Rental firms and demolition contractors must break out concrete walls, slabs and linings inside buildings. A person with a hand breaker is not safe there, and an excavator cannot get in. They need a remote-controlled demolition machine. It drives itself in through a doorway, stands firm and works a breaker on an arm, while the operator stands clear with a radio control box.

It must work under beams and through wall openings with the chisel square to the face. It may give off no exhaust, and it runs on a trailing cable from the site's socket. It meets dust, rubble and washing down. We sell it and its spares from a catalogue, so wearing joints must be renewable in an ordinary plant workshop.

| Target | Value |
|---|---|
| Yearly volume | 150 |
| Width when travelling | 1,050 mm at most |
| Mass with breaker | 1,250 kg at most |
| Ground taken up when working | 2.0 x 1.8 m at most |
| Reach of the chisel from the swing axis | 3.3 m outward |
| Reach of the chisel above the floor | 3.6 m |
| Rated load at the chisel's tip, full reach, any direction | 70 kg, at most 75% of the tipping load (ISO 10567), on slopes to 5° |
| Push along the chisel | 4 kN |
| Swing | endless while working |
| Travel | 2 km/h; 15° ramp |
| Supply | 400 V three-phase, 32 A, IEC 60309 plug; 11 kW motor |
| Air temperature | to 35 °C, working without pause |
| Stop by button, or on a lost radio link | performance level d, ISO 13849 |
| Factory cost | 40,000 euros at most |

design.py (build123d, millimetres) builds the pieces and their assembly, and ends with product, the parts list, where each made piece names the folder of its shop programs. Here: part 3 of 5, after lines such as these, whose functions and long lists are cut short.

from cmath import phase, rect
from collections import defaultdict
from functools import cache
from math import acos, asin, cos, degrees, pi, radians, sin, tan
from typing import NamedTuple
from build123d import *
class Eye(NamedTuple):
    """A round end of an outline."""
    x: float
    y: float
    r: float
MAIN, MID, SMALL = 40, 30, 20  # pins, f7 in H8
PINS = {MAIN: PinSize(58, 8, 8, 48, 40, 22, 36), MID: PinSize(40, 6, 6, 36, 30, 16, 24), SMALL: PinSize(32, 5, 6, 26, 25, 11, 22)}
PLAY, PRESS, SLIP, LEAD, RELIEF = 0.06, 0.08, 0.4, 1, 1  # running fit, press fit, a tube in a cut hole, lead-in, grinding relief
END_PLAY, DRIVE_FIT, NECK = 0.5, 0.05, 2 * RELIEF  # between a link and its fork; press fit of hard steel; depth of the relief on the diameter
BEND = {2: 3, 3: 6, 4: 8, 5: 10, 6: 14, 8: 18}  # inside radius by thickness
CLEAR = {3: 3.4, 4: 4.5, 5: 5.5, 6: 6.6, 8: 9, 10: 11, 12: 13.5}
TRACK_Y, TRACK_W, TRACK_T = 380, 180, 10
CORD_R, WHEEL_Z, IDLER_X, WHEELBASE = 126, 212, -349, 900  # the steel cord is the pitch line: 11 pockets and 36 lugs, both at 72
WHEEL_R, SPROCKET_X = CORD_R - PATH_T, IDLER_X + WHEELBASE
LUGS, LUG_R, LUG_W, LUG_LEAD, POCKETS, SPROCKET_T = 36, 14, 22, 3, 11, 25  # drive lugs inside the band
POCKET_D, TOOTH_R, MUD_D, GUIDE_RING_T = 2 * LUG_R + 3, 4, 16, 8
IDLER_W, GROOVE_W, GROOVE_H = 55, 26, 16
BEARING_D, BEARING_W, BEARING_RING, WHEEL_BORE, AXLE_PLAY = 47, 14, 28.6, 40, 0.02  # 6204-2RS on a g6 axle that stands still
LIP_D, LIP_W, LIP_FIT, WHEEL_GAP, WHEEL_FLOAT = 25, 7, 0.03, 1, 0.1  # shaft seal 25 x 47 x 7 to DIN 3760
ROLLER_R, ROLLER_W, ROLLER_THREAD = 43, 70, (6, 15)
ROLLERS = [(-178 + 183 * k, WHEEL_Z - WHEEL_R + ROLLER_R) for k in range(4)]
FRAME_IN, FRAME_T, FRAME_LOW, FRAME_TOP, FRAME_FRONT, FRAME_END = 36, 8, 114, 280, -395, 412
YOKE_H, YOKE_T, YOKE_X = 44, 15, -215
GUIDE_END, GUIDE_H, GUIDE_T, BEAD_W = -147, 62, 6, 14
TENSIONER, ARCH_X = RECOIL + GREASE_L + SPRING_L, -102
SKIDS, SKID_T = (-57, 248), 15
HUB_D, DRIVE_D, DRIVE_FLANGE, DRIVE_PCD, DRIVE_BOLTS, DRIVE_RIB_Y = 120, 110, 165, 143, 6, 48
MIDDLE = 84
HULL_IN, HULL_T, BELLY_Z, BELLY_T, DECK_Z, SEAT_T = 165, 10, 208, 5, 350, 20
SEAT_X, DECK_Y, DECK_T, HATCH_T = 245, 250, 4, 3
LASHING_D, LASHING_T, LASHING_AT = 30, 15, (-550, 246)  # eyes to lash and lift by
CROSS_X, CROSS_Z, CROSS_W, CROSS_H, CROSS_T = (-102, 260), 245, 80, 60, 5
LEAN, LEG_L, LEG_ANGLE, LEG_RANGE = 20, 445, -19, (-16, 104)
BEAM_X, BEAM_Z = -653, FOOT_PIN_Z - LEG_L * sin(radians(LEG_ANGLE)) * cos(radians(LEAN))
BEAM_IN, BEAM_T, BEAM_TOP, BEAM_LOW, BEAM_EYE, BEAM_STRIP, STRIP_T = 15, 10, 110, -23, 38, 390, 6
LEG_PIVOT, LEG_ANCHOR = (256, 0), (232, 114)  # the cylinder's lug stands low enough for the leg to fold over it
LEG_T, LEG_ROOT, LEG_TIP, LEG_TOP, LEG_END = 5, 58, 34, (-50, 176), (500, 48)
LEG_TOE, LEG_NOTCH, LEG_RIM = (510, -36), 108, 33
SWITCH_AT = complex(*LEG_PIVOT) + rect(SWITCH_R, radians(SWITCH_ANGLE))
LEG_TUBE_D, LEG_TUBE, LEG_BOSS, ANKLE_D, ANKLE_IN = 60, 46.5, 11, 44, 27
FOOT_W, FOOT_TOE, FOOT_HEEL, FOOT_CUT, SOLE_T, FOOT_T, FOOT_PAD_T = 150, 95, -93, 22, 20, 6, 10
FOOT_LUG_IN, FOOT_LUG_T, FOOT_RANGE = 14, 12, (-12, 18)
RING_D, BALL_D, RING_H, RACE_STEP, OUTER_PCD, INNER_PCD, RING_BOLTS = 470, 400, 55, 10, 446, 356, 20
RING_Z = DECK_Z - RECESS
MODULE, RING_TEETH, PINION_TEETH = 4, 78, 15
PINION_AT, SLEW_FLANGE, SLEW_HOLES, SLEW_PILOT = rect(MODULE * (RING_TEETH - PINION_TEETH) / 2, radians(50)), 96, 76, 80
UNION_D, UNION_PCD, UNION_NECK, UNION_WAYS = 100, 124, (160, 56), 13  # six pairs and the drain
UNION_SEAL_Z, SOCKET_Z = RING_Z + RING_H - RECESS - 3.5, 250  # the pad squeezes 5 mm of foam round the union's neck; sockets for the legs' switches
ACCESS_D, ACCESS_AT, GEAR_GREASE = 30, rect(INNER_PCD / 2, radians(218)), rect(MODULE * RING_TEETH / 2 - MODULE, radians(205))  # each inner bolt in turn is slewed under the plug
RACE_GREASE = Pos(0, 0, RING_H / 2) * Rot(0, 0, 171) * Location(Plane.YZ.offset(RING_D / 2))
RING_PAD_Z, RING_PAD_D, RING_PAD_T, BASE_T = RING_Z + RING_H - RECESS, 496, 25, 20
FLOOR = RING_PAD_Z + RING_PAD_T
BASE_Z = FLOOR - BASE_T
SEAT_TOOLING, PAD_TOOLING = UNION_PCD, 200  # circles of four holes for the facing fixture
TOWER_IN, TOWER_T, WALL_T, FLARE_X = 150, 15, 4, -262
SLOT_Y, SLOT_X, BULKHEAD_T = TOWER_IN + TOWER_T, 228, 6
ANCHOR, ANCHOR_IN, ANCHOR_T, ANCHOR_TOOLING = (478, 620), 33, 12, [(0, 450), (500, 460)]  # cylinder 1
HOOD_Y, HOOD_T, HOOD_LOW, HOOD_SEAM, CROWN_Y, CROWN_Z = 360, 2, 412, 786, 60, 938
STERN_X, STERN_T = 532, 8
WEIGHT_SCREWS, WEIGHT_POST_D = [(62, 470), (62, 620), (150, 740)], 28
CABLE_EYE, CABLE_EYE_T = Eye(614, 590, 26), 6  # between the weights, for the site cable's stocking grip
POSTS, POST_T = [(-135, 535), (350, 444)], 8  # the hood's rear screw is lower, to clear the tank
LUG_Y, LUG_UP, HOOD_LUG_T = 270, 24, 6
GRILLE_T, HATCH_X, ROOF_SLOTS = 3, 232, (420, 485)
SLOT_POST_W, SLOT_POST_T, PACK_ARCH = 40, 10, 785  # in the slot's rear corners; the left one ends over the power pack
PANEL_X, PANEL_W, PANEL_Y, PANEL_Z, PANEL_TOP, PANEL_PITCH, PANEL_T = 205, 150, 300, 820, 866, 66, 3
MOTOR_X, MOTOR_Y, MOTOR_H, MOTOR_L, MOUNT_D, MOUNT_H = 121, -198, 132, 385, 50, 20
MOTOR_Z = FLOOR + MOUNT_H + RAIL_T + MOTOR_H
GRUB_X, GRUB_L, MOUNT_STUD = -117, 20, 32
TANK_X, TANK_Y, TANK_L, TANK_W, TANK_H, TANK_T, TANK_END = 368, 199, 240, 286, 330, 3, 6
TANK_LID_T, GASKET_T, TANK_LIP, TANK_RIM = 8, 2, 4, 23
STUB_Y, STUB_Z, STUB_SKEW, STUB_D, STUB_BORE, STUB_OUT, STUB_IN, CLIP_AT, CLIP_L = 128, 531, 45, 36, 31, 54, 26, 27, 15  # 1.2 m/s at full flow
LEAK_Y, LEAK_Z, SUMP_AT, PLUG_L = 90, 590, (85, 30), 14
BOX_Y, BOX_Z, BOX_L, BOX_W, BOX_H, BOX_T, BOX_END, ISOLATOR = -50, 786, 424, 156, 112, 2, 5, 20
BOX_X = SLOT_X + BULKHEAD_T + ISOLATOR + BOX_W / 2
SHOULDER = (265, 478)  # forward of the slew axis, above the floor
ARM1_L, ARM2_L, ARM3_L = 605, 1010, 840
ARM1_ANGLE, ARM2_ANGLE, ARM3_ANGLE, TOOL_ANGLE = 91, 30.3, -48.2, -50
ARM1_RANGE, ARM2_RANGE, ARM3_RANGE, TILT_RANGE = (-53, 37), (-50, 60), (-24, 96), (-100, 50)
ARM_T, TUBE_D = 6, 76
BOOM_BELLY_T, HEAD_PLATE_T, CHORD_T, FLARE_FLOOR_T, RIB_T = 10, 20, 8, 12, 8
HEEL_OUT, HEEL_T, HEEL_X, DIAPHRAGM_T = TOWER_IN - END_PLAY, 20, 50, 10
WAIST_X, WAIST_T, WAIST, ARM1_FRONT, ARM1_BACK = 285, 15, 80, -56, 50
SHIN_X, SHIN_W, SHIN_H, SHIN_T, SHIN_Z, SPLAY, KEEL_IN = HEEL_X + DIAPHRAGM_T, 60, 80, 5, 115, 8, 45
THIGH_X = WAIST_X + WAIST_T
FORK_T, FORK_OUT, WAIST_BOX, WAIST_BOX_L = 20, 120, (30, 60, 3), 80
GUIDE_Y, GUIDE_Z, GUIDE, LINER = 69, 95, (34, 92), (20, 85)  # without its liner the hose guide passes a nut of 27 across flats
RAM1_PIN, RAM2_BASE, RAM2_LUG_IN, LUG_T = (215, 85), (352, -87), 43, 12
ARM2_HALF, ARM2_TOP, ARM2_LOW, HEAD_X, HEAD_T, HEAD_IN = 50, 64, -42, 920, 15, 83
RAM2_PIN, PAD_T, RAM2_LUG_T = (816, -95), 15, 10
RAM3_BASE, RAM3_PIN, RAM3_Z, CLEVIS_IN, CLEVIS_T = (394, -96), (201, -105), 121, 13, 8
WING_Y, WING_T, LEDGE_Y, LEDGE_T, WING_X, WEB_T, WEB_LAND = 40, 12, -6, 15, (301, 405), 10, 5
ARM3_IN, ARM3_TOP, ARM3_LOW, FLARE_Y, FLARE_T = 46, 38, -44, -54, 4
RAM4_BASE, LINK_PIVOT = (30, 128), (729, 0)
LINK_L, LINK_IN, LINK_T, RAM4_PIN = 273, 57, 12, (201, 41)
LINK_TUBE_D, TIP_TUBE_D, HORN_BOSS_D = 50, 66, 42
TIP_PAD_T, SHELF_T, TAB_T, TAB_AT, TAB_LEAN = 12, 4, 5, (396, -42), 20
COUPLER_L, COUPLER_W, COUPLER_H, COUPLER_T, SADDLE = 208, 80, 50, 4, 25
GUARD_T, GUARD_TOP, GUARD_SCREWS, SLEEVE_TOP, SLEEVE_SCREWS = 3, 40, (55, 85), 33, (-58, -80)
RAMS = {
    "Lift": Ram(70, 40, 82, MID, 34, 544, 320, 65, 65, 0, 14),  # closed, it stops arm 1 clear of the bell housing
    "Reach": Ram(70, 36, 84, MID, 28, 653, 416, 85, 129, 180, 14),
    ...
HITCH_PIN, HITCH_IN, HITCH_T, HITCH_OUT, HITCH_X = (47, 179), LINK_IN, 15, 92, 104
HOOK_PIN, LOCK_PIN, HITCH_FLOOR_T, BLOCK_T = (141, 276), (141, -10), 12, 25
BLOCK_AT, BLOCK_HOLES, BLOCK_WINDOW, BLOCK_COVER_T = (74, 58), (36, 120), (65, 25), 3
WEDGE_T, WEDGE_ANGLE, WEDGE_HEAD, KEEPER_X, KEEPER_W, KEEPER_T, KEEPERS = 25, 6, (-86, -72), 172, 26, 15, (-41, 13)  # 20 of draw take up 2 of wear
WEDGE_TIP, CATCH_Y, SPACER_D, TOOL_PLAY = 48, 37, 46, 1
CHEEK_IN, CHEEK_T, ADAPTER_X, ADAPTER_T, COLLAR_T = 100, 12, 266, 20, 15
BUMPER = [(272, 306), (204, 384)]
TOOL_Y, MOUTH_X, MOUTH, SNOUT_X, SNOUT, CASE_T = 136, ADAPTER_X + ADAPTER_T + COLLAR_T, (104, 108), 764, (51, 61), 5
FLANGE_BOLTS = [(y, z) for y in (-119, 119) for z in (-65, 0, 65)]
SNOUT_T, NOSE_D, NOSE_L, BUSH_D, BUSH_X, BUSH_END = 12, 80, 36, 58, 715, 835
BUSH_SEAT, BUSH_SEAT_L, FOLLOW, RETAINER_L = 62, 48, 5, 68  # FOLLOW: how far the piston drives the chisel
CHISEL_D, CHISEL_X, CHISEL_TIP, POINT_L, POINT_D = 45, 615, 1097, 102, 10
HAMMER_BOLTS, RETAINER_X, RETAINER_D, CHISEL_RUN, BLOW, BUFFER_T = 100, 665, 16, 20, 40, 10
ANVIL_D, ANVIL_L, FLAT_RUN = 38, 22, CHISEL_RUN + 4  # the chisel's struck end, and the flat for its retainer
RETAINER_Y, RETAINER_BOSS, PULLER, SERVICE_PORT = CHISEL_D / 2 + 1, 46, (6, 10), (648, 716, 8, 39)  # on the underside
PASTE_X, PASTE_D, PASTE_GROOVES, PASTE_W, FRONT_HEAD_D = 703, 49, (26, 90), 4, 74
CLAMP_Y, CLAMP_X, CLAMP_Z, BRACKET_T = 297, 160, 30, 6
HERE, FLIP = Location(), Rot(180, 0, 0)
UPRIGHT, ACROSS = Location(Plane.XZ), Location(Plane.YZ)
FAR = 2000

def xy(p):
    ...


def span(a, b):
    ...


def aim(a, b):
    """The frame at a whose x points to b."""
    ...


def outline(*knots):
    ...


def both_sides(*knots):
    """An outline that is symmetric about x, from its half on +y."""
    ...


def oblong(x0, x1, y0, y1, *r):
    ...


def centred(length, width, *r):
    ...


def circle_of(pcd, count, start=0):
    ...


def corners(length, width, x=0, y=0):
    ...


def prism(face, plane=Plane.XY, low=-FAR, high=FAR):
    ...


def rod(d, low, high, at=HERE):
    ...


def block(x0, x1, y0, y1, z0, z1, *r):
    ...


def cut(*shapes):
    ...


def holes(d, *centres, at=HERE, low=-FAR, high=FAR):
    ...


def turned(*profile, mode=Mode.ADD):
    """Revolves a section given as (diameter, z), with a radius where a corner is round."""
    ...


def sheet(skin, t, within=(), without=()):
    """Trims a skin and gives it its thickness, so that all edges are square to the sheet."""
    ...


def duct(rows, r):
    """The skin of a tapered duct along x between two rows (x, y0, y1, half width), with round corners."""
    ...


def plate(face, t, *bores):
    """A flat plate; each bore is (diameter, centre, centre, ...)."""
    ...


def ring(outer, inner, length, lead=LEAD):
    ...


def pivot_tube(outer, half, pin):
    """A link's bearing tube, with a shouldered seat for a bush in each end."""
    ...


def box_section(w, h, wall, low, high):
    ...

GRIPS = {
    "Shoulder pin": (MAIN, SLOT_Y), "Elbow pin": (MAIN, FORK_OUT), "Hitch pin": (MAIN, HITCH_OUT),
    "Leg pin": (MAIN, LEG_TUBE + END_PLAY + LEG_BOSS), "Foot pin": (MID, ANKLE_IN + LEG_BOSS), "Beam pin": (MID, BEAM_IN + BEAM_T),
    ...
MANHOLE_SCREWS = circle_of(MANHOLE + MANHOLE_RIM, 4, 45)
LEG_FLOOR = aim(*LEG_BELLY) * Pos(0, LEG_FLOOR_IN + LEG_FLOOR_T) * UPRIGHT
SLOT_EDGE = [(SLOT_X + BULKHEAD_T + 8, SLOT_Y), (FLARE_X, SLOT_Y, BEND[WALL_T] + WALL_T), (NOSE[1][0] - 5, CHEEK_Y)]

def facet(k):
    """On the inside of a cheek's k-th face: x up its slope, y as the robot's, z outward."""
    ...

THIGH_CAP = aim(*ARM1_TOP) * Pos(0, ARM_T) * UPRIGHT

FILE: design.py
# ======================================================================== Links and hitch
def make_curved_link():
    edge = outline(Eye(0, 0, 46), (135, 42, 150), Eye(LINK_L, 0, 36), (205, 96, 150), (50, 98, 150))
    return plate(edge, LINK_T, (MID, (0, 0), RAM4_PIN, (LINK_L, 0)))


def make_coupler_bar():
    """z along it."""
    with BuildPart() as part:
        add(box_section(COUPLER_H, COUPLER_W, COUPLER_T, SADDLE, COUPLER_L - SADDLE))
        holes(TIP_TUBE_D, (0, 0), (0, COUPLER_L), at=UPRIGHT)
    return part.part


def make_coupler_tube():
    return pivot_tube(TIP_TUBE_D, LINK_IN - END_PLAY, MID)


def make_hitch_side():
    """The front jaw hooks on one pin of the tool, and the slot drops over the other."""
    (hx, hy), (lx, ly), r = HOOK_PIN, LOCK_PIN, MID / 2 + 0.1
    edge = outline(Eye(0, 0, 40), (46, -44, 10), (HITCH_X, -42), (KEEPER_X + KEEPER_T + 6, -40, 8), (KEEPER_X + KEEPER_T + 6, 40, 8), (165, 80, 30), (165, 220, 30),
                   (hx + 34, 250, 10), (hx + 34, hy + 12, 4), (HITCH_X, hy + 12, 4), (92, hy, 4), Eye(*HITCH_PIN, 39), (18, 81, 80))
    with BuildPart() as part:
        extrude(edge, HITCH_T)
        cut(prism(outline(Eye(hx, hy, r), (hx + r, FAR), (hx - r, FAR))), prism(outline(Eye(lx, ly, r), (lx + 100, ly - r), (lx + 100, ly + r + 13))))
        holes(MAIN, (0, 0), HITCH_PIN)
    return part.part


def make_hitch_floor():
    with BuildPart() as part:
        extrude(oblong(-38, HOOK_PIN[1] - 4, -HITCH_IN, HITCH_IN), HITCH_FLOOR_T)
        cut(prism(oblong(55, 120, -40, 40, 12)))  # hoses
    return part.part


def make_hitch_boss():
    return ring(70, MAIN, HITCH_OUT - HITCH_IN - HITCH_T)


def block_window(play=0):
    (x, y), (length, width) = BLOCK_AT, BLOCK_WINDOW
    return outline(*[Eye(x, y + s * (length - width) / 2, (width - play) / 2) for s in (-1, 1)])


def make_hitch_block():
    edge = outline((46, -14), (HITCH_X - 2, -14), (HITCH_X - 2, 137, 12), (46, 137, 12))
    return plate(edge - block_window(), BLOCK_T, (8, *corners(*BLOCK_HOLES, *BLOCK_AT)))  # M8 for hose fittings


def make_block_cover():
    return plate(block_window(SLIP), BLOCK_COVER_T)


def make_keeper():
    """A bar behind the wedge."""
    return plate(centred(KEEPER_W, 2 * HITCH_IN), KEEPER_T, (12, (0, 0)))


def make_wedge():
    def slope(y):
        return LOCK_PIN[0] + MID / 2 / cos(radians(WEDGE_ANGLE)) + (y - LOCK_PIN[1]) * tan(radians(WEDGE_ANGLE)), y

    (out, inside), tip, back = WEDGE_HEAD, WEDGE_TIP, KEEPER_X + KEEPER_W + 2
    with BuildPart() as part:
        extrude(outline(slope(out), (back, out), (back, inside), (KEEPER_X, inside, 3), (KEEPER_X, tip), slope(tip)), WEDGE_T)
        holes(CLEAR[12], (KEEPER_X + KEEPER_W / 2, WEDGE_T / 2), at=UPRIGHT)
        holes(8, (CATCH_Y, WEDGE_T / 2), at=ACROSS)
    return part.part


# ======================================================================== Breaker
def make_adapter_cheek():
    edge = outline(Eye(*LOCK_PIN, 35), (ADAPTER_X, -1), (ADAPTER_X, BUMPER[0][1] - 1), BUMPER[1], (197, 399), (148, 401, 6), (135, 388, 6), Eye(*HOOK_PIN, 36), (137, 189, 40), (138, 69, 40))
    with BuildPart() as part:
        extrude(edge, CHEEK_T)
        cut(prism(outline((144, 323, 6), (193, 323, 6), (194, 363, 6), (172, 388, 6), (146, 382, 6))))  # lifting eye
        holes(MID, HOOK_PIN, LOCK_PIN)
    return part.part


def make_adapter_spacer():
    """It centres the tool on the hitch"""
    return ring(SPACER_D, MID + SLIP, CHEEK_IN - HITCH_IN - HITCH_T - TOOL_PLAY, 2 * LEAD)


def flange_outline(back, front, *waist):
    return both_sides((back, 128, 4), *waist, (-10, 150, 8), (55, 150, 8), (70, 128), (front, 128, 4))


def make_adapter_plate():
    """About the chisel's axis."""
    with BuildPart() as part:
        extrude(flange_outline(-140, BUMPER[0][1] - 1 - TOOL_Y, (-85, 128), (-85, 118, 3), (-35, 118)), ADAPTER_T)
        cut(prism(centred(44, 84, 20)))
        holes(CLEAR[12], *FLANGE_BOLTS, *corners(HAMMER_BOLTS, HAMMER_BOLTS))
    return part.part


def make_bumper():
    return plate(centred(96, 46, 5), CHEEK_T, (5, (-28, 15), (28, 15)))


def make_clamp_bracket():
    return plate(both_sides((CLAMP_X - 22, 58, 4), (CLAMP_X + 24, 58, 4), (CLAMP_X + 45, 25, 10), (ADAPTER_X, 25)), BRACKET_T, (6, (CLAMP_X, CLAMP_Z), (CLAMP_X, -CLAMP_Z)))


def make_hose_clamp():
    return plate(centred(36, 56, 4), 22, (18, (0, 16), (0, -16)), (CLEAR[6], (0, 0)))


def make_case_flange():
    with BuildPart() as part:
        extrude(flange_outline(-136, 136, (-35, 128)), COLLAR_T)
        cut(prism(centred(2 * MOUTH[0] - 24, 2 * MOUTH[1] - 24, 12)))
        holes(12, *FLANGE_BOLTS)
    return part.part


def case_half(*without):
    rows = [(MOUTH_X, -MOUTH[0], *MOUTH), (SNOUT_X, -SNOUT[0], *SNOUT)]
    with BuildPart() as part:
        sheet(duct(rows, BEND[CASE_T] + CASE_T), -CASE_T, [block(MOUTH_X + 0.8, FAR, -FAR, FAR, 0, FAR)], without)
    return part.part


def make_case_half():
    return case_half()


def make_ported_case_half():
    """The retainer and the grease nipple are reached through its port."""
    return case_half(prism(oblong(*SERVICE_PORT, 10), Plane.XZ, low=0))


def make_snout_plate():
    return plate(centred(2 * SNOUT[0], 2 * SNOUT[1], BEND[CASE_T] + CASE_T), SNOUT_T, (BUSH_D + 1, (0, 0)))


def make_nose_ring():
    return ring(NOSE_D, BUSH_D + SLIP, NOSE_L)


def make_buffer():
    return plate(centred(88, 108, 12), BUFFER_T, (BUSH_SEAT + 1, (0, 0)))


HAMMER_X, STRIKE_X, HAMMER_END = ADAPTER_X + ADAPTER_T, CHISEL_X - CHISEL_RUN + FOLLOW, SNOUT_X - BUFFER_T
RETAINER, PASTE = Pos(0, RETAINER_Y, RETAINER_X) * ACROSS * FLIP, Pos(0, 0, PASTE_X) * Rot(0, 0, 160) * ACROSS
RETAINER_END, SHOULDER_L = RETAINER_BOSS - PLUG_L - END_PLAY - RETAINER_L, (CHISEL_D - ANVIL_D) / 2


def make_hammer_body():
    """z along the tool: back head with its gas room, cylinder with valve and accumulator, front head with its thrust ring."""
    thrust = CHISEL_X - CHISEL_RUN + ANVIL_L
    with BuildPart() as part:
        add([prism(centred(w, w, r), low=a, high=b) for w, r, a, b in ((130, 14, HAMMER_X, 365), (112, 16, 365, 545), (88, 22, 545, 690))])
        add([rod(FRONT_HEAD_D, 690, HAMMER_END), rod(76, 0, 70, Pos(0, 0, 410) * ACROSS), rod(32, 0, RETAINER_BOSS, RETAINER)])
        add([rod(12, 365, 552, Pos(*c)) for c in corners(98, 98)])  # tie rods
        cut(rod(44.1, 320, 400), rod(52.1, 400, 510), rod(44.1, 510, STRIKE_X + 2), rod(BUSH_SEAT, BUSH_X, FAR))
        turned((0, STRIKE_X), (ANVIL_D + 0.6, STRIKE_X), (ANVIL_D + 0.6, thrust + 0.3), (CHISEL_D + 0.3, thrust + SHOULDER_L + 0.15),
               (CHISEL_D + 0.3, PASTE_X - 5), (PASTE_D, PASTE_X - 5), (PASTE_D, BUSH_X), (0, BUSH_X), mode=Mode.SUBTRACT)
        cut(rod(RETAINER_D, RETAINER_END, FAR, RETAINER), rod(20, RETAINER_BOSS - PLUG_L - 2, FAR, RETAINER), rod(6, 0, FAR, PASTE))
        holes(12, *corners(HAMMER_BOLTS, HAMMER_BOLTS), high=HAMMER_X + 26)
        holes(21, (0, 20), (0, -20), high=HAMMER_X + 16)  # G1/2
    return part.part


def make_hammer_piston():
    with BuildPart() as part:
        turned((0, 325 + BLOW), (44, 325 + BLOW), (44, 400 + BLOW), (52, 400 + BLOW), (52, 510), (44, 510), (44, STRIKE_X), (0, STRIKE_X))
    return part.part


def make_tool_coupling():
    with BuildPart() as part:
        turned((10, -14), (21, -14), (21, 0), (30, 0), (30, 44), (24, 48), (10, 48))
    return part.part


def make_tool_bush():
    """Its shoulder lies behind the snout plate, and the nose ring steadies its front."""
    bore, seat, length = CHISEL_D + 0.3, BUSH_SEAT + DRIVE_FIT, BUSH_END - BUSH_X
    with BuildPart() as part:
        turned((bore, 0), (seat, 0), (seat, BUSH_SEAT_L - 2), (BUSH_D, BUSH_SEAT_L), (BUSH_D, length), (bore, length))
        ends = part.edges().filter_by(GeomType.CIRCLE).group_by(Axis.Z)
        chamfer(ends[0] + ends[-1], LEAD)
        cut(*(rod(PASTE_D - 1, z, z + PASTE_W) for z in PASTE_GROOVES))
    return part.part


def make_retainer():
    """A sliding pin behind a screw plug; an M6 screw in either end draws it out."""
    with BuildPart() as part:
        Cylinder((RETAINER_D - PLAY) / 2, RETAINER_L)
        chamfer(part.edges().filter_by(GeomType.CIRCLE), LEAD)
        for end in (HERE, FLIP):
            holes(PULLER[0], (0, 0), at=end, low=RETAINER_L / 2 - PULLER[1])
    return part.part


def make_chisel():
    """Its shoulder takes the feed on the thrust ring, with the retainer free in the flat."""
    length, flat = CHISEL_TIP - CHISEL_X, RETAINER_X - CHISEL_X
    with BuildPart() as part:
        turned((0, 0), (ANVIL_D - 4, 0), (ANVIL_D, 2), (ANVIL_D, ANVIL_L), (CHISEL_D, ANVIL_L + SHOULDER_L), (CHISEL_D, length - POINT_L), (POINT_D, length), (0, length))
        cut(prism(outline(*[Eye(RETAINER_Y, z, RETAINER_D / 2) for z in (flat, flat + FLAT_RUN)]), Plane.YZ))
    return part.part


# ======================================================================== Standard parts
# Screws are of class 10.9, with a locking and sealing patch to DIN 267-27; nuts and studs get threadlocker.
SPANNER = {8: (13, 5.3), 10: (16, 6.4), 12: (18, 7.5)}  # across flats, head
CAP_HEAD = {6: 10, 8: 13, 10: 16, 12: 18}
BUTTON_HEAD = {3: 5.7, 4: 7.6, 5: 9.5, 6: 10.5, 8: 14, 10: 17.5}
CAP_KEY, SMALL_KEY = {6: 5, 8: 6, 10: 8, 12: 10}, {3: 2, 4: 2.5, 5: 3, 6: 4, 8: 5, 10: 6}
STANDARDS = {"Bolt": "ISO4017", "Cap screw": "ISO4762", "Button screw": "ISO7380", "Sunk screw": "ISO10642", "Set screw": "ISO4026"}


def hexagon(across):
    return outline(*circle_of(across / cos(pi / 6), 6))


def screw(kind, d, length):
    with BuildPart() as part:
        turned((0, -length), (d - 1.2, -length), (d, 0.6 - length), (d, 0), (0, 0))
        if kind == "Bolt":
            extrude(hexagon(SPANNER[d][0]), SPANNER[d][1])
        elif kind == "Cap screw":
            add(rod(CAP_HEAD[d], 0, d))
            cut(prism(hexagon(CAP_KEY[d]), low=0.45 * d))
        elif kind == "Button screw":
            head = BUTTON_HEAD[d]
            turned((0, 0), (head, 0), (head, 0.08 * d), (0.9 * head, 0.22 * d), (0.7 * head, 0.42 * d), (0.46 * head, 0.55 * d), (0, 0.55 * d))
            cut(prism(hexagon(SMALL_KEY[d]), low=0.22 * d))
        elif kind == "Set screw":
            cut(prism(hexagon(d / 2), low=-0.6 * d))
        else:
            turned((0, -0.62 * d), (d, -0.62 * d), (2.24 * d, 0), (0, 0))
            cut(prism(hexagon(SMALL_KEY[d]), low=-0.44 * d))
    return part.part


def make_nut_m12():
    return plate(hexagon(18), 10.8, (12, (0, 0)))


def make_nut_m10():
    return plate(hexagon(16), 8.4, (10, (0, 0)))


def make_nut_m6():
    return plate(hexagon(10), 5.2, (6, (0, 0)))


def screw_plug(d, length, head, key):
    with BuildPart() as part:
        turned((0, -length), (d - 2, -length), (d, 1 - length), (d, 0), (head, 0), (head, 4), (0, 4))
        cut(prism(hexagon(key), low=-3.5))
    return part.part


def make_screw_plug():
    return screw_plug(20, PLUG_L, 25, 10)


def make_access_plug():
    return screw_plug(ACCESS_D, 16, 36, 17)


def make_grease_nipple():
    with BuildPart() as part:
        extrude(hexagon(7), 3)
        turned((0, -5.5), (6, -5.5), (6, 3), (4.5, 5), (6.5, 8), (4.5, 10.5), (0, 10.5))
    return part.part


# ======================================================================== How it goes together
PLACES, BODIES, SCREWS = defaultdict(list), defaultdict(list), {}
JOINS, JOINTS, LOOPS, DRIVES, COUPLES, STOPS = [], [], [], [], [], []
X, Y, Z, BACK, LEFT, DOWN = (1, 0, 0), (0, 1, 0), (0, 0, 1), (-1, 0, 0), (0, -1, 0), (0, 0, -1)
SIDES = (HERE, FLIP)


def point(frame, *p):
    return [round(v, 4) for v in (frame * Pos(*p or (0, 0))).position]


def heading(frame, way=Z):
    return [round(v, 7) for v in (frame * Pos(*way)).position - frame.position]


class Bench:
    """Builds one body: each copy gets its place in the body's frame, its joins and its step of the order."""

    def __init__(self, body, frame=HERE, steps=None):
        self.body, self.frame, self.steps = body, frame, [] if steps is None else steps

    def at(self, place=HERE, body=None):
        return Bench(body or self.body, self.frame * place, self.steps)

    def aside(self, place=HERE, body=None):
        return Bench(body or self.body, self.frame * place)

    def copy(self, piece, place=HERE, **joins):
        PLACES[piece].append(self.frame * place)
        name = f"{piece}-{len(PLACES[piece])}"
        BODIES[self.body].append(name)
        JOINS.extend([name, other, how] for how, others in joins.items() for other in ([others] if isinstance(others, str) else others))
        return name

    def step(self, names, place=HERE, way=Z, travel=100, then=(), **how):
        """way: where it comes from, in its own axes; then: further moves outward, in the robot's axes."""
        out = heading(self.frame * place, way)
        move = {"path": [[travel * v for v in out], *then]} if then else {"from": out, "travel": travel}
        self.steps.append({"put": names, **(move if self.steps and travel else {}), **how})
        return names

    def put(self, piece, place=HERE, way=Z, travel=100, then=(), **joins):
        return self.step([self.copy(piece, place, **joins)], place, way, travel, then)[0]

    def pair(self, piece, inner, t, onto=((), ()), way=None):
        """A plate on each side, welded to what is listed for that side."""
        return [self.put(piece, Pos(0, 0, z), way or side, weld=other) for z, side, other in zip((inner, -inner - t), (Z, DOWN), onto)]

    def unit(self, place, way, travel, *parts):
        """A bought unit; each part is (piece, body), and a rod has a place of its own."""
        return self.step([self.at(place, body).copy(piece, *own) for piece, body, *own in parts], place, way, travel)

    def take(self, group, name, way=Z, travel=300, **how):
        self.steps.append({"group": name, "steps": group.steps})
        self.step([f"@{name}"], HERE, way, travel, **how)
        group.steps = self.steps

    def screws(self, kind, d, length, face, spots=((0, 0),), then=()):
        piece = f"{kind} M{d}x{length}"
        SCREWS[piece] = kind, d, length
        for spot in spots:
            self.put(piece, face * Pos(*spot), Z, length + 2, then)

    def bushes(self, tube, d, half, outer, place=HERE):
        """Two bushes and the grease nipple of a bearing tube."""
        for side in SIDES:
            self.put(f"Bush {d}", place * side * Pos(0, 0, half - PINS[d].bush), travel=50, press=tube)
        self.put("Grease nipple", place * ACROSS * Pos(0, 0, outer / 2), travel=8)

    def wheel(self, piece, width):
        """A track wheel on its axle and two sealed bearings, each behind a lip seal that is packed with grease."""
        wheel, fixed = self.put(piece), self.at(body="chassis")
        seals = [side * Pos(0, 0, width / 2 - LIP_W) for side in SIDES]
        fixed.put(f"{piece} spacer", seals[1] * Pos(0, 0, -BEARING_W) * FLIP)
        for seal in seals:
            seat = seal * Pos(0, 0, -BEARING_W)
            self.step([self.copy("Wheel bearing outer", seat, press=wheel), fixed.copy("Wheel bearing inner", seat)], seat, travel=30)
            self.put("Wheel seal", seal, travel=30, press=wheel)
        axle = fixed.put(f"{piece} axle")
        for seal in seals:
            fixed.put("Seal ring", seal, travel=30, press=axle)
        return wheel

    def stop(self, piece, onto, place=HERE):
        """The stop beside the head of that pin, set by a dummy pin."""
        d, half = GRIPS[piece]
        self.put(f"Pin stop {d}", place * FLIP * Pos(0, 0, half), Z, 20, weld=onto)

    def pin(self, piece, place=HERE, then=(), end=None):
        d, half = GRIPS[piece]
        self.put(piece, place * FLIP, Z, 2 * half + END_PLAY, then)
        self.cap(d, place * Pos(0, 0, half), then, end)

    def cap(self, d, face, then=(), piece=None):
        self.put(piece or f"Cap {d}", face, Z, 15, then)
        self.screws("Sunk screw", PINS[d].screw, 2 * PINS[d].screw + 4, face * Pos(0, 0, PINS[d].high), then=then)


def joint(name, kind, on, moves, frame, axis=Z, **more):
    JOINTS.append({"name": name, "type": kind, "on": on, "moves": moves, "at": point(frame), "axis": heading(frame, axis), **more})


def drive(name, by, rated, peak, speed, brake=True):
    """A cylinder's ratings are at 165 and 180 bar in the pose drawn, on the arm pulling."""
    DRIVES.append({"joint": name, "by": by, "rated": rated, "peak": peak, "speed": speed, "brake": brake})


def fit_ram(name, size, parent, base, child, tip, way, z=0, roll=HERE):
    """Sets a cylinder between two links; gives its two copies and the benches of barrel and rod."""
    end = point(parent.frame.inverse() * child.frame, *tip)
    place, out = Pos(0, 0, z) * aim(base, end), Pos(abs(span(base, end)), 0)
    tube, ram = parent.at(place * roll, f"{name} barrel"), parent.at(place * out, f"{name} rod")
    copies = parent.unit(place * roll, way, 250, (f"{size} barrel", tube.body), (f"{size} rod", ram.body, out))
    joint(f"{name} swing", "hinge", parent.body, tube.body, parent.frame * place)
    joint(f"{name} stroke", "slide", tube.body, ram.body, ram.frame, X, range=[RAMS[size].closed + s - out.position.X for s in (0, RAMS[size].stroke)])
    LOOPS.append({"between": [ram.body, child.body], "at": point(ram.frame), "axis": heading(ram.frame)})
    return copies, tube, ram


# ---- Frames of the links
SIDE_VIEW = Location(Plane(origin=(0, 0, 0), x_dir=BACK, z_dir=Y))
ARM1 = SIDE_VIEW * Pos(*SHOULDER) * Rot(0, 0, ARM1_ANGLE)
ARM2 = ARM1 * Pos(ARM1_L, 0) * Rot(0, 0, ARM2_ANGLE - ARM1_ANGLE)
ARM3 = ARM2 * Pos(ARM2_L, 0) * Rot(0, 0, ARM3_ANGLE - ARM2_ANGLE)
WRIST = Pos(ARM3_L, 0) * Rot(0, 0, TOOL_ANGLE - ARM3_ANGLE)
DIAGONAL = abs(span(LINK_PIVOT, point(WRIST, *HITCH_PIN)))
LINK = aim(LINK_PIVOT, point(WRIST, *HITCH_PIN)) * Rot(0, 0, degrees(acos((LINK_L**2 + DIAGONAL**2 - COUPLER_L**2) / (2 * LINK_L * DIAGONAL))))
COUPLER = aim(point(LINK, LINK_L, 0), point(WRIST, *HITCH_PIN))
BEAM = Pos(BEAM_X, 0, BEAM_Z) * Rot(0, LEAN, 0) * Location(Plane(origin=(0, 0, 0), x_dir=LEFT, z_dir=BACK))
ENDS = {"front": HERE, "rear": Pos(2 * MIDDLE, 0) * Rot(0, 0, 180)}
TRACKS = {"left": 1, "right": -1}


def build_chassis():
    hull = Bench("chassis")
    belly = hull.put("Belly", Pos(MIDDLE, 0, BELLY_Z))
    sides = hull.at(UPRIGHT).pair("Hull side", HULL_IN, HULL_T, [belly, belly])
    tubes = [hull.put("Cross tube", UPRIGHT * Pos(x, CROSS_Z), travel=600, weld=sides) for x in CROSS_X]
    seats, backs = [], []
    for name, end in ENDS.items():
        beam = hull.aside(end * BEAM)
        back = beam.put("Beam back", Pos(0, 0, -BEAM_IN - BEAM_T), weld=[*sides, belly])
        backs.append(back)
        strips = [beam.put("Beam strip", Pos(0, y) * UPRIGHT, Y, weld=back) for y in (BEAM_TOP - 4, BEAM_LOW + 10)]
        face = beam.put("Beam face", Pos(0, 0, BEAM_IN), weld=strips)
        for turn in (0, 180):
            place = Rot(0, turn, 0) * Pos(*LEG_PIVOT) * Rot(0, 0, -100)
            seats.append((beam.put("Beam tube", place, weld=[face, back]), end * BEAM * place))
            beam.stop("Beam pin", face, Rot(0, turn, 0) * Pos(*LEG_ANCHOR) * SIDES[not turn])
        hull.at(end * BEAM).take(beam, f"{name} beam")
    for name, s in TRACKS.items():
        frame = hull.aside(Pos(0, -s * TRACK_Y) * UPRIGHT)
        inner = frame.put("Frame inner", Pos(0, 0, -s * (FRAME_IN + FRAME_T / 2) - FRAME_T / 2), weld=tubes)
        top = frame.put("Frame top", Pos(0, FRAME_TOP) * UPRIGHT, DOWN, weld=inner)
        webs = [frame.put(piece, Pos(x, WHEEL_Z) * ACROSS, BACK, weld=[inner, top])
                for piece, x in (("Frame arch", ARCH_X), ("Frame web", YOKE_X + YOKE_T + TENSIONER), ("Frame web", FRAME_END - FRAME_T))]
        outer = frame.put("Frame outer", Pos(0, 0, s * (FRAME_IN + FRAME_T / 2) - FRAME_T / 2), (0, 0, s), weld=[top, *webs])
        frame.at(Pos(0, WHEEL_Z)).pair("Yoke guide", FRAME_IN + FRAME_T, GUIDE_T, [outer, inner][::s])
        frame.put("Frame bead", Pos(0, 0, s * (FRAME_IN + FRAME_T + GUIDE_T / 2) - GUIDE_T / 2), (0, 0, s), weld=outer)
        for y in (-DRIVE_RIB_Y, DRIVE_RIB_Y):
            frame.put("Drive rib", Pos(SPROCKET_X, WHEEL_Z + y) * SIDES[s > 0] * UPRIGHT * Pos(0, FRAME_IN + FRAME_T, -FRAME_T / 2), Y, weld=inner)
        for x in SKIDS:
            frame.at(Pos(x, FRAME_TOP)).pair("Track skid", GROOVE_W / 2, SKID_T, [top, top], Y)
        hull.take(frame, f"{name} track frame", (0, -s, 0))
    deck = hull.put("Rear deck", way=heading(ENDS["rear"] * BEAM, Y), weld=[*sides, backs[1]])
    seat = hull.put("Ring seat", Pos(0, 0, DECK_Z - SEAT_T), weld=[*sides, deck])
    hull.put("Deck cover", way=heading(BEAM, Y), weld=[*sides, seat, backs[0]])
    for end, walls in zip(ENDS.values(), (sides[::-1], sides)):
        for side, wall in zip(SIDES, walls):
            hull.put("Lashing eye", end * Pos(LASHING_AT[0], 0, LASHING_AT[1]) * side * ACROSS, X, weld=wall)
    for tube, place in seats:
        hull.bushes(tube, MAIN, LEG_TUBE, LEG_TUBE_D, place)
    return hull

def fit_track(name, s):
    frame = hull.at(Pos(0, -s * TRACK_Y) * UPRIGHT)
    axle, bolts = frame.at(Pos(SPROCKET_X, WHEEL_Z) * SIDES[s < 0]), circle_of(DRIVE_PCD, DRIVE_BOLTS)
    wheel = axle.at(body=f"{name} sprocket")
    motor = axle.unit(HERE, Z, 200, ("Travel motor", None), ("Travel hub", wheel.body))
    for x, y in bolts:
        between_ribs = x < 0 and abs(y) < DRIVE_RIB_Y
        axle.screws("Cap screw", 10, 20, FLIP * Pos(x, y, FRAME_IN + FRAME_T), then=[(0, 40 * s, 0), (0, 0, -150)] * between_ribs)
    rim = wheel.aside()
    sprocket = rim.put("Sprocket", Pos(0, 0, -SPROCKET_T / 2))
    rim.pair("Guide ring", SPROCKET_T / 2, GUIDE_RING_T, [sprocket, sprocket])
    wheel.take(rim, wheel.body, Z, 120)
    wheel.screws("Cap screw", 10, 35, Pos(0, 0, SPROCKET_T / 2), bolts)
    joint(f"{name} track", "hinge", "chassis", wheel.body, frame.frame * Pos(SPROCKET_X, WHEEL_Z))
    drive(f"{name} track", motor, 550, 600, 300)  # 8 cm3 x 30:1 at 12 L/min
    frame.put("Tensioner", Pos(YOKE_X + YOKE_T, WHEEL_Z) * ACROSS, DOWN, 550)
    yoke = frame.aside(Pos(IDLER_X, WHEEL_Z))
    bridge = yoke.put("Yoke bridge", Pos(YOKE_X - IDLER_X, 0) * ACROSS)
    yoke.pair("Yoke arm", IDLER_W / 2 + WHEEL_GAP, YOKE_T, [bridge, bridge])
    wheel = yoke.aside(body=f"{name} idler")
    idler = wheel.wheel("Idler", IDLER_W)
    yoke.take(wheel, wheel.body, BACK, 200)
    frame.take(yoke, f"{name} yoke", BACK, 200)
    joint(wheel.body, "hinge", "chassis", wheel.body, wheel.frame)
    for k, spot in enumerate(ROLLERS, 1):
        roller = frame.aside(Pos(*spot), f"{name} roller {k}")
        roller.wheel("Roller", ROLLER_W)
        frame.take(roller, roller.body, LEFT, 100)
        for side in SIDES:
            frame.cap(SMALL, Pos(*spot) * side * Pos(0, 0, FRAME_IN + FRAME_T))
        joint(roller.body, "hinge", "chassis", roller.body, roller.frame)
    track = frame.step([frame.copy("Track", Pos(SPROCKET_X, WHEEL_Z))], travel=0, in_place="wound")[0]  # it is levered on over the slackened idler
    COUPLES.append({"follows": wheel.body, "drive": f"{name} track", "between": [idler, sprocket], "belt": track})


def fit_outrigger(name, end, hand):
    s = 1 if hand == "left" else -1
    beam = hull.at(end * BEAM * Rot(0, 90 - 90 * s, 0))
    leg = beam.aside(Pos(*LEG_PIVOT) * Rot(0, 0, LEG_ANGLE), f"{name} leg")
    outer = leg.put(f"Leg outer {hand}")
    walls = [outer, leg.put(f"Leg inner {hand}", way=(0, 0, -s), weld=outer)][::s]
    leg.put("Leg end", aim(LEG_END, LEG_TOE) * Pos(LEG_T + 0.5, -4) * UPRIGHT, DOWN, weld=walls)
    leg.put("Leg floor", LEG_FLOOR, BACK, 400, weld=walls)
    leg.stop("Leg pin", leg.pair("Leg boss", LEG_TUBE + END_PLAY, LEG_BOSS, walls)[s < 0], SIDES[s > 0])
    ankle = Pos(LEG_L, 0) * Rot(0, 0, -LEG_ANGLE) * Rot(0, 90 - 90 * s, 0)
    leg.stop("Foot pin", leg.at(Pos(LEG_L, 0)).pair("Ankle boss", ANKLE_IN, LEG_BOSS, walls)[s < 0], ankle * FLIP)
    ram, tube, _ = fit_ram(leg.body, "Leg", beam, LEG_ANCHOR, leg, (LEG_L, 0), X)
    beam.pin("Beam pin", Pos(*LEG_ANCHOR) * SIDES[s > 0])
    beam.put("Leg switch", Pos(*xy(SWITCH_AT)) * SIDES[s > 0] * Pos(0, 0, BEAM_IN + BEAM_T), travel=20, then=[heading(beam.frame, (0, -150, 0))])
    beam.take(leg, leg.body, heading(beam.frame.inverse() * tube.frame, X), 600)
    leg.pin("Leg pin", SIDES[s > 0])
    x, y, _ = point(leg.frame * ankle)
    foot = Bench(f"{name} foot", Pos(x, y) * Rot(0, 0, 90 if y > 0 else -90))
    shoe = foot.put("Foot plate", Pos(0, 0, SOLE_T))
    pad = foot.put("Foot pad", Pos(0, 0, SOLE_T + FOOT_T), weld=shoe)
    lugs = Bench(foot.body, leg.frame * ankle, foot.steps)
    eyes = [lugs.put("Foot lug long", Pos(0, 0, FOOT_LUG_IN), Y, weld=pad),
            lugs.put("Foot lug short", Pos(0, 0, -FOOT_LUG_IN - FOOT_LUG_T), Y, weld=pad)]
    for side, eye in zip(SIDES, eyes):
        lugs.put("Foot bush", side * Pos(0, 0, FOOT_LUG_IN), travel=20, press=eye)
    foot.put("Sole", Pos(0, 0, SOLE_T), DOWN, glue=shoe)
    leg.at(ankle).take(foot, foot.body, LEFT, 100)
    leg.pin("Foot pin", ankle * FLIP)
    joint(leg.body, "hinge", "chassis", leg.body, leg.frame, range=LEG_RANGE)
    joint(foot.body, "hinge", leg.body, foot.body, leg.frame * ankle, (0, 0, s), range=FOOT_RANGE, holds_by="load", after={leg.body: 30})
    drive(leg.body, ram, 3300, 3600, 30)  # pushing; 2590 at the lower end of its range
    return beam, tube


def build_turret():
    deck = Pos(0, 0, DECK_Z)
    _, spindle = hull.unit(deck, Z, 150, ("Union housing", None), ("Union spindle", "turret"))
    hull.screws("Cap screw", 8, 25, deck * Pos(0, 0, 10), circle_of(UNION_PCD, 4, 45))
    hull.at(body="turret").put("Union seal", Pos(0, 0, UNION_SEAL_Z), glue=spindle)
    hatch = Pos(MIDDLE, 0, BELLY_Z) * FLIP
    hull.put("Belly hatch", hatch)  # after the union's lower hoses
    hull.screws("Button screw", 6, 8, hatch * Pos(0, 0, HATCH_T), MANHOLE_SCREWS)
    hull.unit(Pos(0, 0, RING_Z), Z, 150, ("Inner race", None), ("Outer race", "turret"))
    hull.screws("Bolt", 12, 60, Pos(0, 0, RING_Z + RING_H - RACE_STEP), circle_of(INNER_PCD, RING_BOLTS))
    hull.at(body="turret").put("Grease nipple", Pos(0, 0, RING_Z) * RACE_GREASE, travel=8)
    frame = Bench("turret")
    base = frame.put("Turret base", Pos(0, 0, BASE_Z))
    floor = [base, frame.put("Ring pad", Pos(0, 0, RING_PAD_Z), weld=base)]
    towers = frame.at(UPRIGHT).pair("Tower", TOWER_IN, TOWER_T, [floor, floor])
    anchors = frame.at(UPRIGHT).pair("Anchor plate", ANCHOR_IN, ANCHOR_T, [floor, floor])
    frame.stop("Shoulder pin", towers[0], ARM1)
    frame.stop("Lift pin", anchors[0], SIDE_VIEW * Pos(-ANCHOR[0], ANCHOR[1]))
    stern = frame.put("Stern plate", Pos(STERN_X, 0) * ACROSS, weld=[base, *anchors])
    frame.put("Cable eye", UPRIGHT * Pos(0, 0, -CABLE_EYE_T / 2), X, weld=stern)
    bulkhead = frame.put("Bulkhead", Pos(SLOT_X, 0) * ACROSS, Y, weld=base)
    for hand, s, tower in zip(TRACKS, (-1, 1), towers):
        wall = frame.put(f"Slot wall {hand}", way=(0, s, 0), weld=[tower, bulkhead])
        frame.put(f"Slot post {hand}", Pos(0, s * (SLOT_Y - SLOT_POST_T / 2) + SLOT_POST_T / 2) * UPRIGHT, Y, 500, weld=[wall, bulkhead])
        flare = aim(*[(x, s * y) for x, y, *_ in SLOT_EDGE[1:]]) * UPRIGHT
        frame.put("Cheek guard", flare * Pos(0, 0, -GRILLE_T * (s > 0)), (0, 0, -s), weld=wall)
        frame.put("Hood lug", facet(3) * Pos(LUG_UP, s * LUG_Y, -HOOD_LUG_T) * Rot(0, 0, 90 - 90 * s), Y, weld=wall)
        for piece, (x, _) in zip(("Front post", "Rear post"), POSTS):
            frame.put(piece, Pos(x, s * (HOOD_Y - POST_T / 2) + POST_T / 2) * UPRIGHT, Y, weld=base)
        for y, z in WEIGHT_SCREWS:
            frame.put("Weight post", Pos(STERN_X, s * y, z) * ACROSS, weld=stern)
    frame.put("Switch panel", Pos(PANEL_X, 0), Y, weld=wall)
    frame.screws("Button screw", 6, 10, Pos(0, 0, FLOOR), circle_of(PAD_TOOLING, 4))  # they shut the tooling holes
    frame.put("Grease nipple", Pos(*xy(GEAR_GREASE), FLOOR), travel=8)
    frame.put("Access plug", Pos(*xy(ACCESS_AT), FLOOR), travel=40)
    hull.take(frame, "turret frame")
    rearmost, *others = circle_of(OUTER_PCD, RING_BOLTS)
    frame.screws("Cap screw", 12, 40, Pos(0, 0, FLOOR), [rearmost], [(-90, 0, 0), (0, 0, 200)])
    frame.screws("Cap screw", 12, 40, Pos(0, 0, FLOOR), others)
    joint("slew", "hinge", "chassis", "turret", Pos(0, 0, RING_Z + RING_H / 2))
    seat = Pos(*xy(PINION_AT), FLOOR)
    motor = frame.unit(seat, Z, 100, ("Slew motor", None), ("Slew pinion", "slew pinion"))
    frame.screws("Cap screw", 10, 25, seat * Pos(0, 0, 14), corners(SLEW_HOLES, SLEW_HOLES))
    joint("slew pinion", "hinge", "turret", "slew pinion", seat)
    COUPLES.append({"follows": "slew pinion", "drive": "slew", "ratio": -RING_TEETH / PINION_TEETH, "between": [motor[1], "Inner race-1"]})
    drive("slew", motor, 1800, 2000, 36)  # 160 cm3 at 16.5 MPa and 85%, 5.2:1; at its peak 275 MPa in the roots of the hardened pinion
    return frame


def build_arm1():
    arm = Bench("arm 1", ARM1)
    nipple = Rot(0, 0, -80)
    tube = arm.put("Heel tube", nipple)
    heels = arm.pair("Heel", HEEL_OUT - HEEL_T, HEEL_T, [tube, tube])
    heel = arm.put("Heel plate", Pos(HEEL_X, 0) * ACROSS, weld=heels)
    shins = [arm.put("Shin", Pos(SHIN_X, ARM1_BACK - ARM_T - SHIN_H / 2) * side * Pos(0, 0, SHIN_Z) * Rot(0, 90 + SPLAY, 0), weld=heel) for side in SIDES]
    back = arm.put("Shin back", Pos(0, ARM1_BACK) * UPRIGHT, DOWN, weld=[*shins, heel])
    keels = arm.pair("Keel side", KEEL_IN, ARM_T, [[back, heel]] * 2, LEFT)
    arm.put("Keel plate", way=LEFT, weld=keels)
    waist = arm.put("Waist plate", Pos(WAIST_X, 0) * ACROSS, weld=[*shins, back])
    thighs = [arm.put(f"Thigh {hand}", way=X, weld=waist) for hand in ("right", "left")]
    for s in (1, -1):
        arm.put("Waist box", Pos(THIGH_X + WAIST_BOX[0] / 2, ARM1_BACK - 4, s * (WAIST + WAIST_BOX[1] / 2)) * UPRIGHT, X, weld=waist)
    ribs = arm.pair("Thigh rib", RAM2_LUG_IN + (LUG_T - RIB_T) / 2, RIB_T, [[waist, thigh] for thigh in thighs], Y)
    arm.put("Thigh cap", THIGH_CAP, weld=[*thighs, *ribs])  # while the back is still open
    arm.put("Thigh back", Pos(0, ARM1_BACK) * UPRIGHT, DOWN, weld=[waist, *thighs, *ribs])
    ears = arm.pair("Fork ear", WAIST, FORK_T, thighs)
    arm.stop("Elbow pin", arm.pair("Fork pad", WAIST + FORK_T, FORK_T, ears)[0], Pos(ARM1_L, 0) * FLIP)
    arm.stop("Lift pin", arm.pair("Lift lug", ANCHOR_IN, ANCHOR_T, [back, back])[1], Pos(*RAM1_PIN))
    arm.stop("Reach pin", arm.pair("Reach lug", RAM2_LUG_IN, LUG_T, thighs)[1], Pos(*RAM2_BASE))
    arm.bushes(tube, MAIN, HEEL_OUT, TUBE_D, nipple)
    arm.put("Guide liner", Pos(WAIST_X + (WAIST_T - BUFFER_T) / 2, GUIDE_Y, GUIDE_Z) * ACROSS, travel=20, glue=waist)
    joint("arm 1", "hinge", "turret", arm.body, ARM1, range=ARM1_RANGE)
    side, anchor = turret.at(SIDE_VIEW), (-ANCHOR[0], ANCHOR[1])
    ram, tube, _ = fit_ram("lift", "Lift", side, anchor, arm, RAM1_PIN, X)
    side.pin("Lift pin", Pos(*anchor))  # tank and power pack come out before this pin
    turret.take(arm, arm.body, BACK)
    turret.pin("Shoulder pin", ARM1)
    arm.pin("Lift pin", Pos(*RAM1_PIN), [(60, 0, 0), (0, 0, 500)])
    drive("arm 1", ram, 9400, 10300, 20)  # it lifts 8200 at full reach, and 4600 leaning right back
    return arm, tube


def build_arm2():
    arm = Bench("arm 2", ARM2)
    nipple = Rot(0, 0, -140)
    channel = arm.put("Boom channel")
    walls = [channel, channel]
    belly = arm.put("Boom belly", Pos(0, ARM2_LOW + BOOM_BELLY_T) * UPRIGHT, weld=channel)
    tube = arm.put("Boom tube", nipple, travel=140, weld=channel)
    arm.pair("Boom collar", ARM2_HALF, WAIST - ARM2_HALF - 5, walls)
    head = arm.put("Boom head", Pos(HEAD_X, 0) * ACROSS, weld=[channel, belly])
    tip = arm.at(Pos(ARM2_L, 0))
    ears = tip.pair("Head ear", HEAD_IN, HEAD_T, [head, head])
    tip.stop("Elbow pin", tip.pair("Head boss", HEAD_IN + HEAD_T, FORK_OUT - HEAD_IN - HEAD_T, ears)[0], FLIP)
    tip.pair("Ear pad", HEAD_IN + HEAD_T, LUG_T, ears)
    lugs = arm.pair("Boom lug", ARM2_HALF + PAD_T, RAM2_LUG_T, arm.pair("Boom pad", ARM2_HALF, PAD_T, [[channel, head]] * 2))
    arm.stop("Boom pin", lugs[1], Pos(*RAM2_PIN))
    wings, ledges = ([arm.put(piece, Pos(0, y - t / 2) * side * UPRIGHT * Pos(0, 0, -t / 2), Y, weld=channel) for side in SIDES]
                     for piece, y, t in (("Wing", WING_Y, WING_T), ("Ledge", LEDGE_Y, LEDGE_T)))
    webs = [[arm.put("Wing web", Pos(x, (WING_Y - WING_T + LEDGE_Y) / 2) * side * ACROSS, Y, weld=[channel, *chords]) for side, *chords in zip(SIDES, wings, ledges)]
            for x in (WING_X[0] + WEB_LAND, WING_X[1] - WEB_LAND - WEB_T)]
    for side, lug in zip(SIDES, arm.pair("Wing lug inner", RAM3_Z - CLEVIS_IN - CLEVIS_T, CLEVIS_T, ledges)):
        arm.stop("Dipper pin", lug, Pos(*RAM3_BASE) * side * Pos(0, 0, RAM3_Z))
    arm.pair("Wing lug outer", RAM3_Z + CLEVIS_IN, CLEVIS_T, list(zip(wings, ledges, *webs)))
    arm.bushes(tube, MAIN, WAIST - END_PLAY, TUBE_D, nipple)
    turret.take(arm, arm.body)
    arm1.pin("Elbow pin", Pos(ARM1_L, 0) * FLIP)
    joint("arm 2", "hinge", arm1.body, arm.body, ARM2, range=ARM2_RANGE)
    ram, tube, _ = fit_ram("reach", "Reach", arm1, RAM2_BASE, arm, RAM2_PIN, LEFT)
    arm1.pin("Reach pin", Pos(*RAM2_BASE))
    arm.pin("Boom pin", Pos(*RAM2_PIN))
    drive("arm 2", ram, 11600, 12600, 20)  # it lifts 15800 here, and 5800 when straight
    return arm, tube


def build_arm3():
    arm = Bench("arm 3", ARM3)
    outside = ARM3_IN + ARM_T
    first = arm.put("Dipper side", Pos(0, 0, -outside))
    top, belly = (arm.put(piece, Pos(0, y) * UPRIGHT, Y, weld=first) for piece, y in (("Dipper top", ARM3_TOP), ("Dipper belly", ARM3_LOW + CHORD_T)))
    sides = [arm.put("Dipper side", Pos(0, 0, ARM3_IN), weld=[top, belly, arm.put("Horn cap", weld=first)]), first]
    seats = [("Dipper tube", MAIN, HEAD_IN, TUBE_D, Rot(0, 0, -110)), ("Link tube", MID, LINK_IN, LINK_TUBE_D, Pos(*LINK_PIVOT) * Rot(0, 0, -90)),
             ("Tip tube", MAIN, HITCH_IN, TIP_TUBE_D, Pos(ARM3_L, 0) * Rot(0, 0, 50))]
    tubes = [arm.put(piece, place, travel=150, weld=sides) for piece, *_, place in seats]
    arm.pair("Dipper collar", outside, HEAD_IN - outside - 4, sides)
    horn = arm.at(Pos(*RAM4_BASE))
    horn.stop("Horn pin", horn.pair("Horn boss", ARM3_IN, ARM_T + CLEVIS_T, sides)[1])
    arm.put("Tip pad", Pos(782, ARM3_TOP + TIP_PAD_T) * UPRIGHT, DOWN, weld=top)
    floors, flares = [], []
    for hand, side, wall in zip(("right", "left"), SIDES, sides):
        floors.append(arm.put("Flare floor", Pos(0, FLARE_Y - FLARE_FLOOR_T / 2) * side * UPRIGHT * Pos(0, 0, -FLARE_FLOOR_T / 2), Y, weld=wall))
        flares.append(arm.put(f"Flare {hand}", way=Y, weld=[wall, floors[-1]]))
        arm.put("Hose shelf", Pos(0, ARM3_TOP) * side * UPRIGHT * Pos(0, outside, -SHELF_T / 2), Y, weld=wall)
        arm.put("Hose tab", Pos(*TAB_AT) * Rot(0, 0, TAB_LEAN) * ACROSS * side * Pos(0, outside, -TAB_T / 2), Y, weld=wall)
    arm.pair("Shelf pad", outside, SHELF_T, sides)
    for side, lug in zip(SIDES, arm.pair("Flare lug inner", RAM3_Z - CLEVIS_IN - CLEVIS_T, CLEVIS_T, floors)):
        arm.stop("Dipper pin", lug, Pos(*RAM3_PIN) * Rot(0, 0, 180) * side * Pos(0, 0, RAM3_Z))
    arm.pair("Flare lug outer", RAM3_Z + CLEVIS_IN, CLEVIS_T, list(zip(floors, flares)))
    for tube, (_, d, fork, outer, place) in zip(tubes, seats):
        arm.bushes(tube, d, fork - END_PLAY, outer, place)
    arm2.take(arm, arm.body, X)
    arm2.pin("Elbow pin", Pos(ARM2_L, 0) * FLIP)
    joint("arm 3", "hinge", arm2.body, arm.body, ARM3, range=ARM3_RANGE)
    barrels = []
    for hand, s in TRACKS.items():
        ram, tube, _ = fit_ram(f"{hand} dipper", "Dipper", arm2, RAM3_BASE, arm, RAM3_PIN, (0, -s, 0), -s * RAM3_Z, SIDES[s < 0])
        arm2.pin("Dipper pin", Pos(*RAM3_BASE, -s * RAM3_Z) * SIDES[s > 0], [(0, 0, -60), (0, -200 * s, 0)])
        arm.pin("Dipper pin", Pos(*RAM3_PIN, -s * RAM3_Z) * Rot(0, 0, 180) * SIDES[s > 0], [(0, 0, -100), (0, -200 * s, 0)])
        barrels.append(tube)
    drive("arm 3", ram, 8100, 8900, 30)  # it lifts 11800 here, and 2850 at the top; two cylinders on one valve, of which one is named
    return arm, barrels


def build_hitch():
    hitch = arm3.aside(WRIST, "tool")
    floor = hitch.put("Hitch floor", Pos(HITCH_X - HITCH_FLOOR_T, 0) * ACROSS)
    sides = hitch.pair("Hitch side", HITCH_IN, HITCH_T, [floor, floor])
    for y in KEEPERS:
        hitch.put("Keeper", Pos(KEEPER_X + KEEPER_W / 2, y + KEEPER_T) * UPRIGHT, X, weld=sides)
    for spot in ((0, 0), HITCH_PIN):
        eye = hitch.at(Pos(*spot))
        eye.stop("Hitch pin", eye.pair("Hitch boss", HITCH_IN + HITCH_T, HITCH_OUT - HITCH_IN - HITCH_T, sides)[1])
    face = HITCH_IN + HITCH_T + BLOCK_T
    hitch.pair("Block cover", face - BLOCK_COVER_T, BLOCK_COVER_T, hitch.pair("Hitch block", face - BLOCK_T, BLOCK_T, sides))
    for side in SIDES:
        hitch.screws("Set screw", 8, GRUB_L, Pos(*BLOCK_AT) * side * Pos(0, 0, face), corners(*BLOCK_HOLES))  # they keep the threads clean
    arm3.take(hitch, "hitch", X)
    hitch.pin("Hitch pin")
    link = arm3.at(LINK, "link")
    ram, tube, tip = fit_ram("tilt", "Tilt", arm3, RAM4_BASE, link, RAM4_PIN, (1, 0.2, 0))
    arm3.pin("Horn pin", Pos(*RAM4_BASE))
    coupler = arm3.aside(COUPLER, "coupler")
    bar = coupler.put("Coupler bar", ACROSS)
    seats = [("Coupler tube", MID, Rot(0, 0, 180)), ("Tip tube", MAIN, Pos(COUPLER_L, 0))]
    eyes = [coupler.put(piece, place, X, weld=bar) for piece, _, place in seats]
    for eye, (_, d, place) in zip(eyes, seats):
        coupler.bushes(eye, d, LINK_IN - END_PLAY, TIP_TUBE_D, place)
    arm3.at(COUPLER).take(coupler, coupler.body, BACK, 100)
    hitch.pin("Hitch pin", Pos(*HITCH_PIN))
    tip.put("Rod guard", way=Y)
    tip.screws("Button screw", 6, 10, Pos(0, SLEEVE_TOP + GUARD_T) * Rot(-90, 0, 0), [(x, 0) for x in SLEEVE_SCREWS])
    tube.put("Barrel guard", way=Y)
    tube.screws("Button screw", 6, 10, Pos(0, GUARD_TOP + GUARD_T) * Rot(-90, 0, 0), [(x, 0) for x in GUARD_SCREWS])
    link.put("Curved link", Pos(0, 0, LINK_IN))
    left, spots = link.aside(), ((0, 0), RAM4_PIN, (LINK_L, 0))
    keyed = left.put("Curved link", Pos(0, 0, -LINK_IN - LINK_T))
    for spot in spots:
        left.stop("Link pin", keyed, Pos(*spot))
    link.take(left, "left link", DOWN, 100)
    for spot in spots:
        link.pin("Link pin", Pos(*spot))
    joint("tilt", "hinge", arm3.body, hitch.body, hitch.frame, range=TILT_RANGE)
    joint("link", "hinge", arm3.body, link.body, link.frame)
    joint("coupler", "hinge", link.body, coupler.body, coupler.frame)
    LOOPS.append({"between": [coupler.body, hitch.body], "at": point(hitch.frame, *HITCH_PIN), "axis": Y})
    drive("tilt", ram, 3200, 3500, 45)  # it curls with 5100 here, and lifts 1500 at the least
    return hitch, tube


def fit_breaker():
    axis = Pos(0, TOOL_Y) * ACROSS
    adapter = hitch.aside()
    base = adapter.put("Adapter plate", axis * Pos(0, 0, ADAPTER_X))
    adapter.put("Clamp bracket", Pos(0, CLAMP_Y + BRACKET_T) * UPRIGHT, BACK, weld=base)
    cheeks = adapter.pair("Adapter cheek", CHEEK_IN, CHEEK_T, [base, base])
    for s, cheek in zip((1, -1), cheeks):
        adapter.put("Bumper", Pos(0, 0, s * (CHEEK_IN + CHEEK_T)) * aim((ADAPTER_X, BUMPER[0][1] - 1), BUMPER[1]) * UPRIGHT * Pos(52, 0) * Rot(0, 0, 90 - 90 * s), weld=cheek)
        for spot in (HOOK_PIN, LOCK_PIN):
            adapter.put("Adapter spacer", Pos(*spot, s * CHEEK_IN) * SIDES[s > 0], BACK, weld=cheek)
    for s in (1, -1):
        clamp = Pos(CLAMP_X, CLAMP_Y + BRACKET_T, s * CLAMP_Z) * Rot(-90, 0, 0)
        adapter.put("Hose clamp", clamp)  # empty, as the hammer's hoses run inside the hitch
        adapter.screws("Cap screw", 6, 30, clamp * Pos(0, 0, 22))
    adapter.pin("Adapter pin", Pos(*HOOK_PIN))
    adapter.pin("Adapter pin", Pos(*LOCK_PIN) * FLIP, end="Lock cap")
    hammer = adapter.at(axis)
    body, piston = hammer.unit(HERE, Z, 100, ("Hammer body", None), ("Hammer piston", "piston"))
    hammer.screws("Cap screw", 12, 40, Pos(0, 0, ADAPTER_X) * FLIP, corners(HAMMER_BOLTS, HAMMER_BOLTS))
    for y in (20, -20):
        hammer.put("Tool coupling", Pos(0, y, HAMMER_X) * FLIP, travel=50)
    hammer.put("Tool bush", Pos(0, 0, BUSH_X), press=body)
    hammer.put("Grease nipple", PASTE * Pos(0, 0, FRONT_HEAD_D / 2), travel=8)
    hammer.put("Buffer", Pos(0, 0, HAMMER_END), glue=body)
    case = hitch.aside(Pos(0, TOOL_Y))
    flange = case.put("Case flange", Pos(HAMMER_X, 0) * ACROSS)
    half = case.put("Ported case half", weld=flange)
    halves = [half, case.put("Case half", FLIP, weld=[flange, half])]
    snout = case.put("Snout plate", Pos(SNOUT_X, 0) * ACROSS, weld=halves)
    case.put("Nose ring", Pos(SNOUT_X + SNOUT_T, 0) * ACROSS, weld=snout)
    adapter.take(case, "breaker case", X, 850)
    hammer.screws("Cap screw", 12, 35, Pos(0, 0, ADAPTER_X) * FLIP, FLANGE_BOLTS)
    chisel = hammer.at(body="chisel").put("Chisel", Pos(0, 0, CHISEL_X), travel=230)
    retainer = hammer.put("Retainer", RETAINER * Pos(0, 0, RETAINER_END + RETAINER_L / 2), travel=110)
    hammer.put("Screw plug", RETAINER * Pos(0, 0, RETAINER_BOSS), travel=40)
    hitch.take(adapter, "breaker", Y, 35, then=[heading(hitch.frame, (300, 0, 0))], turn={"at": point(hitch.frame, *HOOK_PIN), "axis": Y, "angle": 18})
    wedge = hitch.aside()
    wedge.put("Wedge", Pos(0, 0, -WEDGE_T / 2))
    wedge.screws("Bolt", 12, 60, Pos(KEEPER_X + KEEPER_W / 2, WEDGE_HEAD[0]) * UPRIGHT)  # at 25 N m the wedge presses with 25 kN
    wedge.put("Nut M12", Pos(KEEPER_X + KEEPER_W / 2, WEDGE_HEAD[1]) * Rot(-90, 0, 30), travel=50)  # it locks the bolt; with the bolt slackened it jacks the wedge out
    hitch.take(wedge, "wedge", LEFT, 120)
    hitch.screws("Cap screw", 8, 10, Pos(KEEPER_X, CATCH_Y) * ACROSS,  # the second lock: its head stands behind the keeper
                 then=[heading(hitch.frame, move) for move in ((30, 0, 0), (0, -200, 0))])
    joint("hammer", "slide", "tool", "piston", hammer.frame * Pos(0, 0, 500), range=(-BLOW, 0))
    joint("chisel", "slide", "tool", "chisel", hammer.frame * Pos(0, 0, BUSH_X), range=(-CHISEL_RUN, 0), holds_by="load", after={"hammer": -FOLLOW})
    STOPS.extend({"joint": "chisel", "at": end, "between": [chisel, other]} for end, other in ((-CHISEL_RUN, body), (0, retainer)))
    drive("hammer", [body, piston], 4000, 7000, 1200, brake=False)


MOTOR, TANK, CABINET = Pos(MOTOR_X, MOTOR_Y, MOTOR_Z), Pos(TANK_X, TANK_Y, FLOOR), Pos(BOX_X, BOX_Y, BOX_Z)
TANK_TOP, TANK_FRONT = 2 * TANK_END + TANK_H + GASKET_T + TANK_LID_T, TANK_X - TANK_L / 2
OUTLET = Pos(TANK_FRONT, STUB_Y, STUB_Z) * Rot(0, 0, 180 + STUB_SKEW) * ACROSS
